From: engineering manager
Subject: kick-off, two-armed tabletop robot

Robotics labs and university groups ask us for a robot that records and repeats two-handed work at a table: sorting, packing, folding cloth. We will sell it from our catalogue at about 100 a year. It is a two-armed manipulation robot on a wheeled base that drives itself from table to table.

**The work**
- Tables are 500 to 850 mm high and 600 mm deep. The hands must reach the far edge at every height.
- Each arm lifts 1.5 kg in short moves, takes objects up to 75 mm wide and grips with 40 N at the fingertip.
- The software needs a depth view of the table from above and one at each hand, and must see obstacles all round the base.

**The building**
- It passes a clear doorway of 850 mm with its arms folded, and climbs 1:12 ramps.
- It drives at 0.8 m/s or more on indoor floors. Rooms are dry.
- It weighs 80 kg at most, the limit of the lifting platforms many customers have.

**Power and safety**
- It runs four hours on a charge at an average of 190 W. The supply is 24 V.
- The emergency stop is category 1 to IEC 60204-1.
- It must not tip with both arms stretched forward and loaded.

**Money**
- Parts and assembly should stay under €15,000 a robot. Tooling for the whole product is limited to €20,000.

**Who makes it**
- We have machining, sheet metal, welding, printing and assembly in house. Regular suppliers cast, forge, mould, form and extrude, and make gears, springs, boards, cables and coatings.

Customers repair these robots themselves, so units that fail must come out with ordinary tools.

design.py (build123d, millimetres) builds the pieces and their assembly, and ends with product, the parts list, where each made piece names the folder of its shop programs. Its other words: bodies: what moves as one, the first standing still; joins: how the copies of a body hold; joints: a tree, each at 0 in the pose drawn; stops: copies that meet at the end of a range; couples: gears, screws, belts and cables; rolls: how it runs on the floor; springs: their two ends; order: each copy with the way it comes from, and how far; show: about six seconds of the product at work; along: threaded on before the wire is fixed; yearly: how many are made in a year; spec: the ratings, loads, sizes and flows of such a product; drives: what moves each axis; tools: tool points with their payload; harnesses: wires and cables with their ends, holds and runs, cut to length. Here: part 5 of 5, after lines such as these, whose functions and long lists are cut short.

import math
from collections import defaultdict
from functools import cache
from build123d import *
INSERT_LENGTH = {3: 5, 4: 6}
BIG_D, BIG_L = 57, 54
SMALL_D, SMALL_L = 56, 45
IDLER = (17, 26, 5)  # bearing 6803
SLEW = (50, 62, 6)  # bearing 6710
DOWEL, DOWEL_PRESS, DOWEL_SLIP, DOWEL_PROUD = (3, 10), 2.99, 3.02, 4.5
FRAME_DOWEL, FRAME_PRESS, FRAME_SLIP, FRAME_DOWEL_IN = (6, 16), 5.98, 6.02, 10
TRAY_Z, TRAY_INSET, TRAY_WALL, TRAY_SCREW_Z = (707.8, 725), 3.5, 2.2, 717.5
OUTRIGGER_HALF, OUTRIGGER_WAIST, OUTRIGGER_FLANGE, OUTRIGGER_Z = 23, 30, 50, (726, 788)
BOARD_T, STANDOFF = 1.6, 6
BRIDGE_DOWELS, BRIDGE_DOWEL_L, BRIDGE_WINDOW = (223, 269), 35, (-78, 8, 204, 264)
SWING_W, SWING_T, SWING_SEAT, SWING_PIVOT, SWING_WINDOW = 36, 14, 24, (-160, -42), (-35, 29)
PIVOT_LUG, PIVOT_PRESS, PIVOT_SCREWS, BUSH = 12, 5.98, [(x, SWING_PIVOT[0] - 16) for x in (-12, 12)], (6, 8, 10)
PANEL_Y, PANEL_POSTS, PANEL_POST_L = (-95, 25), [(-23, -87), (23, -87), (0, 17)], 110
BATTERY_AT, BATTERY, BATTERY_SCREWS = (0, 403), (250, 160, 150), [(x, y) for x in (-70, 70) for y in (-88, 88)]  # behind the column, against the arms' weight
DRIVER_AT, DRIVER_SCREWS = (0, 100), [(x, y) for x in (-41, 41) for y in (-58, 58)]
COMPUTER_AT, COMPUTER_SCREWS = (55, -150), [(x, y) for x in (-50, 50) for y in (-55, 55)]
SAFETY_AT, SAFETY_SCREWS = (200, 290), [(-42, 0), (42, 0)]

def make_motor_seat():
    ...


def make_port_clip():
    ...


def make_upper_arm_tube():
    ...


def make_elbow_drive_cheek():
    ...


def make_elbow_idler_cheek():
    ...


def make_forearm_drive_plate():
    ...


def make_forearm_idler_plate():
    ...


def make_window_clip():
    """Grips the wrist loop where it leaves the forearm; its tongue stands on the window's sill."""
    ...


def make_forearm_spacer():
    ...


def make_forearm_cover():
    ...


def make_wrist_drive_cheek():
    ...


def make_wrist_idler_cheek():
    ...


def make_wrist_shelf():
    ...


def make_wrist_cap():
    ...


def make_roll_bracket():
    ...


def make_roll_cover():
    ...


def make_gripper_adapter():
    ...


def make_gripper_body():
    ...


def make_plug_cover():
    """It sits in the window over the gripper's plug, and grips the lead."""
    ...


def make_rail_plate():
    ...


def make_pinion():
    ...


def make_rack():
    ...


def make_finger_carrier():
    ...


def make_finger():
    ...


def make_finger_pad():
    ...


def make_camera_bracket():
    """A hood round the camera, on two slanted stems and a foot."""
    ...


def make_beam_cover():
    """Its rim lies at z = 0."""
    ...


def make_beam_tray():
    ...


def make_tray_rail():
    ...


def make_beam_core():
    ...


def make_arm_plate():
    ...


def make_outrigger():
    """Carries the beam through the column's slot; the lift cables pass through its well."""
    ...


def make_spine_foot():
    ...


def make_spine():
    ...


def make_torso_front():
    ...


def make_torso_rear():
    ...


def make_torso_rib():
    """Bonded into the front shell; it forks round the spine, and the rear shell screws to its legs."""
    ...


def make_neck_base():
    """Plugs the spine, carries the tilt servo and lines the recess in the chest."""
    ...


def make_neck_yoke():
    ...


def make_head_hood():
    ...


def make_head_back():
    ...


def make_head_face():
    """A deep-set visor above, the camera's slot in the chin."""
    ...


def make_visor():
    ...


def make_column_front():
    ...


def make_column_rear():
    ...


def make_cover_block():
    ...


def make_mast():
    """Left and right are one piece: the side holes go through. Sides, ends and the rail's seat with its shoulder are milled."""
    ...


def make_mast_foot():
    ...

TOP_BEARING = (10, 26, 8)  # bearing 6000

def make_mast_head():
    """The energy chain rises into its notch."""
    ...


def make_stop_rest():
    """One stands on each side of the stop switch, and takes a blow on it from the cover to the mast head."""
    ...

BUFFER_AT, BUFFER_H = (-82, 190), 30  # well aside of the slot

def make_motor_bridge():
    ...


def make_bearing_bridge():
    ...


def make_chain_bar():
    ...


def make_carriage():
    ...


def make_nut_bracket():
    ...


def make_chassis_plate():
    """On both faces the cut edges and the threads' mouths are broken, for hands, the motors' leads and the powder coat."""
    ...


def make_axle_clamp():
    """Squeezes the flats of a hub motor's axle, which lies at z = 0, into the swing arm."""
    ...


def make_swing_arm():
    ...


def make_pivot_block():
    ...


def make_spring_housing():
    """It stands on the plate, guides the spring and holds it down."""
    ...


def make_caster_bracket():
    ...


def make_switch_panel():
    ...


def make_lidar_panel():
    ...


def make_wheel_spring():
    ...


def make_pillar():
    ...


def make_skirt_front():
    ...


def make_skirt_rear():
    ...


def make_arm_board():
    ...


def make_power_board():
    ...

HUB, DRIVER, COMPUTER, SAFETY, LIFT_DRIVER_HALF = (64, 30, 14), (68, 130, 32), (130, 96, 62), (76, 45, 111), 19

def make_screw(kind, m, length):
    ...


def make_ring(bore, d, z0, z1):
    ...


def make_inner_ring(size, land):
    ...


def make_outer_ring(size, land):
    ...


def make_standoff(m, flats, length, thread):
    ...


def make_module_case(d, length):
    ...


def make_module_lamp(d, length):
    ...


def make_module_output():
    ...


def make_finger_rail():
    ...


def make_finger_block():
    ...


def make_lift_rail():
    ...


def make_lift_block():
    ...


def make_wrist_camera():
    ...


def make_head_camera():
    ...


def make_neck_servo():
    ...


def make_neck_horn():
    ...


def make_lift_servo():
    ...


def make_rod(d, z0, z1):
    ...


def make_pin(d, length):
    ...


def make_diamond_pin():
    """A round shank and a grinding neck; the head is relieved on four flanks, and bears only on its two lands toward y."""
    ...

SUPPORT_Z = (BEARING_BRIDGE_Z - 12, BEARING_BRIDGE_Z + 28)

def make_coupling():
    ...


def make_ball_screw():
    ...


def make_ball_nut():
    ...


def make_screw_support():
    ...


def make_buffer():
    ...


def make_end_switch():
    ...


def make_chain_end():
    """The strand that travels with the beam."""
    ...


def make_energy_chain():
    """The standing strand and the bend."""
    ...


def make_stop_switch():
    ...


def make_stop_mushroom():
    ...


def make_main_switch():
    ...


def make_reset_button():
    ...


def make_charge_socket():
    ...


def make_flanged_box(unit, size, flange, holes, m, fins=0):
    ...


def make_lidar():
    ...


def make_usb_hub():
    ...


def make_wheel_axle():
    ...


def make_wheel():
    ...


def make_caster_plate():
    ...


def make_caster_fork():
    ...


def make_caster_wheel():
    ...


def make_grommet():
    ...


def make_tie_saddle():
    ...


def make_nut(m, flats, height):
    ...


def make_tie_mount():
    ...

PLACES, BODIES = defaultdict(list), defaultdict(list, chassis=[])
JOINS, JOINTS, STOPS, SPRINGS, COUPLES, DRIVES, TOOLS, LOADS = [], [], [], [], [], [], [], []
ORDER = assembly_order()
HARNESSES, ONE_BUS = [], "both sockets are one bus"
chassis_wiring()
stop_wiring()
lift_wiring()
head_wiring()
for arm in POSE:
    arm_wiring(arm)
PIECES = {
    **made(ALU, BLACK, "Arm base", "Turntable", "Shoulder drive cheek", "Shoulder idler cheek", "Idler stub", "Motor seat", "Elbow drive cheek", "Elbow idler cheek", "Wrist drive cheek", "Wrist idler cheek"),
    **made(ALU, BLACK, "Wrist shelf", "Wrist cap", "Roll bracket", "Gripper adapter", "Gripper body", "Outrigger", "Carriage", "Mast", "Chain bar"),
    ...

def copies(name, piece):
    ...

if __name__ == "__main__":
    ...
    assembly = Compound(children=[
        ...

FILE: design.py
        *copies("Motor seat", make_motor_seat()),  # Motor seat
        *copies("Elbow drive cheek", make_elbow_drive_cheek()),  # Elbow drive cheek
        *copies("Elbow idler cheek", make_elbow_idler_cheek()),  # Elbow idler cheek
        *copies("Wrist drive cheek", make_wrist_drive_cheek()),  # Wrist drive cheek
        *copies("Wrist idler cheek", make_wrist_idler_cheek()),  # Wrist idler cheek
        *copies("Wrist shelf", make_wrist_shelf()),  # Wrist shelf
        *copies("Wrist cap", make_wrist_cap()),  # Wrist cap
        *copies("Roll bracket", make_roll_bracket()),  # Roll bracket
        *copies("Gripper adapter", make_gripper_adapter()),  # Gripper adapter
        *copies("Gripper body", make_gripper_body()),  # Gripper body
        *copies("Outrigger", make_outrigger()),  # Outrigger
        *copies("Carriage", make_carriage()),  # Carriage
        *copies("Mast", make_mast()),  # Mast
        *copies("Chain bar", make_chain_bar()),  # Chain bar
        *copies("Forearm drive plate", make_forearm_drive_plate()),  # Forearm drive plate
        *copies("Forearm idler plate", make_forearm_idler_plate()),  # Forearm idler plate
        *copies("Forearm spacer", make_forearm_spacer()),  # Forearm spacer
        *copies("Rail plate", make_rail_plate()),  # Rail plate
        *copies("Finger carrier", make_finger_carrier()),  # Finger carrier
        *copies("Arm plate", make_arm_plate()),  # Arm plate
        *copies("Spine foot", make_spine_foot()),  # Spine foot
        *copies("Mast foot", make_mast_foot()),  # Mast foot
        *copies("Mast head", make_mast_head()),  # Mast head
        *copies("Motor bridge", make_motor_bridge()),  # Motor bridge
        *copies("Bearing bridge", make_bearing_bridge()),  # Bearing bridge
        *copies("Nut bracket", make_nut_bracket()),  # Nut bracket
        *copies("Axle clamp", make_axle_clamp()),  # Axle clamp
        *copies("Pillar", make_pillar()),  # Pillar
        *copies("Swing arm", make_swing_arm()),  # Swing arm
        *copies("Pivot block", make_pivot_block()),  # Pivot block
        *copies("Spring housing", make_spring_housing()),  # Spring housing
        *copies("Caster bracket", make_caster_bracket()),  # Caster bracket
        *copies("Switch panel", make_switch_panel()),  # Switch panel
        *copies("Lidar panel", make_lidar_panel()),  # Lidar panel
        *copies("Wheel spring", make_wheel_spring()),  # Wheel spring
        *copies("Upper arm tube", make_upper_arm_tube()),  # Upper arm tube
        *copies("Beam core", make_beam_core()),  # Beam core
        *copies("Spine", make_spine()),  # Spine
        *copies("Pinion", make_pinion()),  # Pinion
        *copies("Rack", make_rack()),  # Rack
        *copies("Chassis plate", make_chassis_plate()),  # Chassis plate
        *copies("Port clip", make_port_clip()),  # Port clip
        *copies("Window clip", make_window_clip()),  # Window clip
        *copies("Stop rest", make_stop_rest()),  # Stop rest
        *copies("Plug cover", make_plug_cover()),  # Plug cover
        *copies("Roll cover", make_roll_cover()),  # Roll cover
        *copies("Finger", make_finger()),  # Finger
        *copies("Camera bracket", make_camera_bracket()),  # Camera bracket
        *copies("Tray rail", make_tray_rail()),  # Tray rail
        *copies("Torso rib", make_torso_rib()),  # Torso rib
        *copies("Neck base", make_neck_base()),  # Neck base
        *copies("Neck yoke", make_neck_yoke()),  # Neck yoke
        *copies("Cover block", make_cover_block()),  # Cover block
        *copies("Forearm cover", make_forearm_cover()),  # Forearm cover
        *copies("Head hood", make_head_hood()),  # Head hood
        *copies("Head back", make_head_back()),  # Head back
        *copies("Head face", make_head_face()),  # Head face
        *copies("Beam cover", make_beam_cover()),  # Beam cover
        *copies("Column front", make_column_front()),  # Column front
        *copies("Column rear", make_column_rear()),  # Column rear
        *copies("Skirt front", make_skirt_front()),  # Skirt front
        *copies("Skirt rear", make_skirt_rear()),  # Skirt rear
        *copies("Beam tray", make_beam_tray()),  # Beam tray
        *copies("Torso front", make_torso_front()),  # Torso front
        *copies("Torso rear", make_torso_rear()),  # Torso rear
        *copies("Visor", make_visor()),  # Visor
        *copies("Finger pad", make_finger_pad()),  # Finger pad
        *copies("Arm board", make_arm_board()),  # Arm board
        *copies("Power board", make_power_board()),  # Power board
        *copies("Large module", make_module_case(BIG_D, BIG_L)),  # Large module
        *copies("Large module output", make_module_output()),  # Large module output
        *copies("Large module lamp", make_module_lamp(BIG_D, BIG_L)),  # Large module lamp
        *copies("Small module", make_module_case(SMALL_D, SMALL_L)),  # Small module
        *copies("Small module output", make_module_output()),  # Small module output
        *copies("Small module lamp", make_module_lamp(SMALL_D, SMALL_L)),  # Small module lamp
        *copies("Idler inner ring", make_inner_ring(IDLER, 19.9)),  # Idler inner ring
        *copies("Idler outer ring", make_outer_ring(IDLER, 19.9)),  # Idler outer ring
        *copies("Top bearing inner ring", make_inner_ring(TOP_BEARING, 15.1)),  # Top bearing inner ring
        *copies("Top bearing outer ring", make_outer_ring(TOP_BEARING, 15.1)),  # Top bearing outer ring
        *copies("Slew inner ring", make_inner_ring(SLEW, 54.5)),  # Slew inner ring
        *copies("Slew outer ring", make_outer_ring(SLEW, 54.5)),  # Slew outer ring
        *copies("Finger rail", make_finger_rail()),  # Finger rail
        *copies("Finger block", make_finger_block()),  # Finger block
        *copies("Lift rail", make_lift_rail()),  # Lift rail
        *copies("Lift block", make_lift_block()),  # Lift block
        *copies("Wrist camera", make_wrist_camera()),  # Wrist camera
        *copies("Head camera", make_head_camera()),  # Head camera
        *copies("Neck servo", make_neck_servo()),  # Neck servo
        *copies("Neck servo horn", make_neck_horn()),  # Neck servo horn
        *copies("Lift servo", make_lift_servo()),  # Lift servo
        *copies("Lift servo shaft", make_rod(14, -20, 30)),  # Lift servo shaft
        *copies("Coupling", make_coupling()),  # Coupling
        *copies("Ball screw", make_ball_screw()),  # Ball screw
        *copies("Ball nut", make_ball_nut()),  # Ball nut
        *copies("Screw support", make_screw_support()),  # Screw support
        *copies("Screw support sleeve", make_ring(12, 20, *SUPPORT_Z)),  # Screw support sleeve
        *copies("Buffer", make_buffer()),  # Buffer
        *copies("End switch", make_end_switch()),  # End switch
        *copies("Energy chain", make_energy_chain()),  # Energy chain
        *copies("Chain end", make_chain_end()),  # Chain end
        *copies("Stop switch", make_stop_switch()),  # Stop switch
        *copies("Stop mushroom", make_stop_mushroom()),  # Stop mushroom
        *copies("Panel nut", make_ring(22, 29, -5, 0)),  # Panel nut
        *copies("Main switch", make_main_switch()),  # Main switch
        *copies("Reset button", make_reset_button()),  # Reset button
        *copies("Charge socket", make_charge_socket()),  # Charge socket
        *copies("Battery", make_flanged_box("Battery", BATTERY, (220, 192), BATTERY_SCREWS, 5)),  # Battery
        *copies("Wheel driver", make_flanged_box("Wheel driver", DRIVER, (94, 130), DRIVER_SCREWS, 4)),  # Wheel driver
        *copies("Computer", make_flanged_box("Computer", COMPUTER, (130, 122), COMPUTER_SCREWS, 4, fins=13)),  # Computer
        *copies("USB hub", make_usb_hub()),  # USB hub
        *copies("Safety relay", make_flanged_box("Safety relay", SAFETY, (93, 20), SAFETY_SCREWS, 4)),  # Safety relay
        *copies("Lidar", make_lidar()),  # Lidar
        *copies("Panel post", make_standoff(5, 8, PANEL_POST_L, 8)),  # Panel post
        *copies("Wheel axle", make_wheel_axle()),  # Wheel axle
        *copies("Wheel", make_wheel()),  # Wheel
        *copies("Caster plate", make_caster_plate()),  # Caster plate
        *copies("Caster fork", make_caster_fork()),  # Caster fork
        *copies("Caster wheel", make_caster_wheel()),  # Caster wheel
        *copies("Standoff", make_standoff(3, 5.5, STANDOFF, 5)),  # Standoff
        *copies("Buffer spacer", make_standoff(6, 10, BUFFER_H, 12)),  # Buffer spacer
        *copies("Dowel", make_pin(*DOWEL)),  # Dowel
        *copies("Diamond pin", make_diamond_pin()),  # Diamond pin
        *copies("Frame dowel", make_pin(*FRAME_DOWEL)),  # Frame dowel
        *copies("Bridge dowel", make_pin(FRAME_DOWEL[0], BRIDGE_DOWEL_L)),  # Bridge dowel
        *copies("Swing pin", make_pin(BUSH[0], SWING_W)),  # Swing pin
        *copies("Swing bush", make_ring(BUSH[0] + 0.05, BUSH[1] + 0.04, -BUSH[2], 0)),  # Swing bush
        *copies("Grommet", make_grommet()),  # Grommet
        *copies("Tray spacer", make_ring(4.3, 10, TRAY_Z[0] + TRAY_WALL, OUTRIGGER_Z[0])),  # Tray spacer
        *copies("Tie mount", make_tie_mount()),  # Tie mount
        *copies("Tie saddle", make_tie_saddle()),  # Tie saddle
        *copies("Nut M3", make_nut(3, 5.5, 2.4)),  # Nut M3
        *copies("Insert M3", make_ring(3, 4, -INSERT_LENGTH[3], 0)),  # Insert M3
        *copies("Insert M4", make_ring(4, 5, -INSERT_LENGTH[4], 0)),  # Insert M4
        *copies("Button screw M2.5x6", make_screw("Button", 2.5, 6)),  # Button screw M2.5x6
        *copies("Button screw M3x6", make_screw("Button", 3, 6)),  # Button screw M3x6
        *copies("Button screw M3x8", make_screw("Button", 3, 8)),  # Button screw M3x8
        *copies("Button screw M3x10", make_screw("Button", 3, 10)),  # Button screw M3x10
        *copies("Button screw M4x8", make_screw("Button", 4, 8)),  # Button screw M4x8
        *copies("Button screw M4x10", make_screw("Button", 4, 10)),  # Button screw M4x10
        *copies("Button screw M4x25", make_screw("Button", 4, 25)),  # Button screw M4x25
        *copies("Button screw M5x8", make_screw("Button", 5, 8)),  # Button screw M5x8
        *copies("Button screw M5x12", make_screw("Button", 5, 12)),  # Button screw M5x12
        *copies("Cap screw M2x8", make_screw("Cap", 2, 8)),  # Cap screw M2x8
        *copies("Cap screw M2x10", make_screw("Cap", 2, 10)),  # Cap screw M2x10
        *copies("Cap screw M2.5x8", make_screw("Cap", 2.5, 8)),  # Cap screw M2.5x8
        *copies("Cap screw M2.5x10", make_screw("Cap", 2.5, 10)),  # Cap screw M2.5x10
        *copies("Cap screw M3x8", make_screw("Cap", 3, 8)),  # Cap screw M3x8
        *copies("Cap screw M3x12", make_screw("Cap", 3, 12)),  # Cap screw M3x12
        *copies("Cap screw M3x16", make_screw("Cap", 3, 16)),  # Cap screw M3x16
        *copies("Cap screw M4x16", make_screw("Cap", 4, 16)),  # Cap screw M4x16
        *copies("Cap screw M4x20", make_screw("Cap", 4, 20)),  # Cap screw M4x20
        *copies("Cap screw M5x16", make_screw("Cap", 5, 16)),  # Cap screw M5x16
        *copies("Cap screw M5x20", make_screw("Cap", 5, 20)),  # Cap screw M5x20
        *copies("Cap screw M5x35", make_screw("Cap", 5, 35)),  # Cap screw M5x35
        *copies("Cap screw M6x14", make_screw("Cap", 6, 14)),  # Cap screw M6x14
        *copies("Cap screw M6x18", make_screw("Cap", 6, 18)),  # Cap screw M6x18
        *copies("Cap screw M6x22", make_screw("Cap", 6, 22)),  # Cap screw M6x22
        *copies("Cap screw M6x25", make_screw("Cap", 6, 25)),  # Cap screw M6x25
        *copies("Cap screw M6x30", make_screw("Cap", 6, 30)),  # Cap screw M6x30
        *copies("Flat screw M3x6", make_screw("Flat", 3, 6)),  # Flat screw M3x6
        *copies("Flat screw M3x8", make_screw("Flat", 3, 8)),  # Flat screw M3x8
        *copies("Flat screw M3x10", make_screw("Flat", 3, 10)),  # Flat screw M3x10
        *copies("Flat screw M3x12", make_screw("Flat", 3, 12)),  # Flat screw M3x12
        *copies("Flat screw M3x16", make_screw("Flat", 3, 16)),  # Flat screw M3x16

        *copies("Flat screw M4x12", make_screw("Flat", 4, 12)),  # Flat screw M4x12
    ])


def reach(seconds, **joints):
    return {"move": {name.replace("_", " "): value for name, value in joints.items()}, "seconds": seconds}


product = {
    "name": "Two-armed tabletop manipulation robot",
    "yearly": 100,
    "pieces": PIECES,
    "bodies": dict(BODIES),
    "joins": JOINS,
    "joints": JOINTS,
    "couples": COUPLES,
    "drives": DRIVES,
    "tools": TOOLS,
    "stops": STOPS,
    "springs": SPRINGS,
    "rolls": {"along": [0, -1, 0], "wheels": [["left wheel", "Wheel-1"], ["right wheel", "Wheel-2"], *[[f"caster {k} roll", f"Caster wheel-{k}"] for k in range(1, 5)]]},
    "harnesses": HARNESSES,
    "order": ORDER,
    "show": [
        reach(1.2, roll=100, head_tilt=-25, head_pan=20, lift=50, left_J1=-10, left_J5=40, left_J6=-22, left_grip=250, right_J1=-20, right_J2=-15, right_J3=-20, right_J5=-9, right_J6=20, right_grip=210),
        reach(1.1, head_tilt=0, head_pan=0, lift=0, left_J2=25, left_J3=18, left_J4=10, right_J2=7, right_J3=-6, right_J4=3),
        reach(0.5, left_grip=0, right_grip=-40),
        reach(1.3, head_tilt=-30, lift=85, left_J1=2, left_J2=5, left_J3=30, left_J4=-10, right_J1=-33, right_J2=-13, right_J3=6, right_J4=-17),
        reach(1.3, head_tilt=0, head_pan=-15, lift=20, left_J1=-30, left_J2=28, left_J3=32, left_J4=15, left_J5=20, left_J6=50, right_J1=-12, right_J2=5, right_J3=2, right_J4=5, right_J5=10, right_J6=-50),
        reach(0.5, left_grip=200, right_grip=160),
        reach(1.1, roll=0, **{drive["joint"]: 0 for drive in DRIVES if "wheel" not in drive["joint"]}),
    ],
    "spec": {"grams": 72000, "volts": 24, "watts": 190, "run_hours": 4, "loads": LOADS},
}
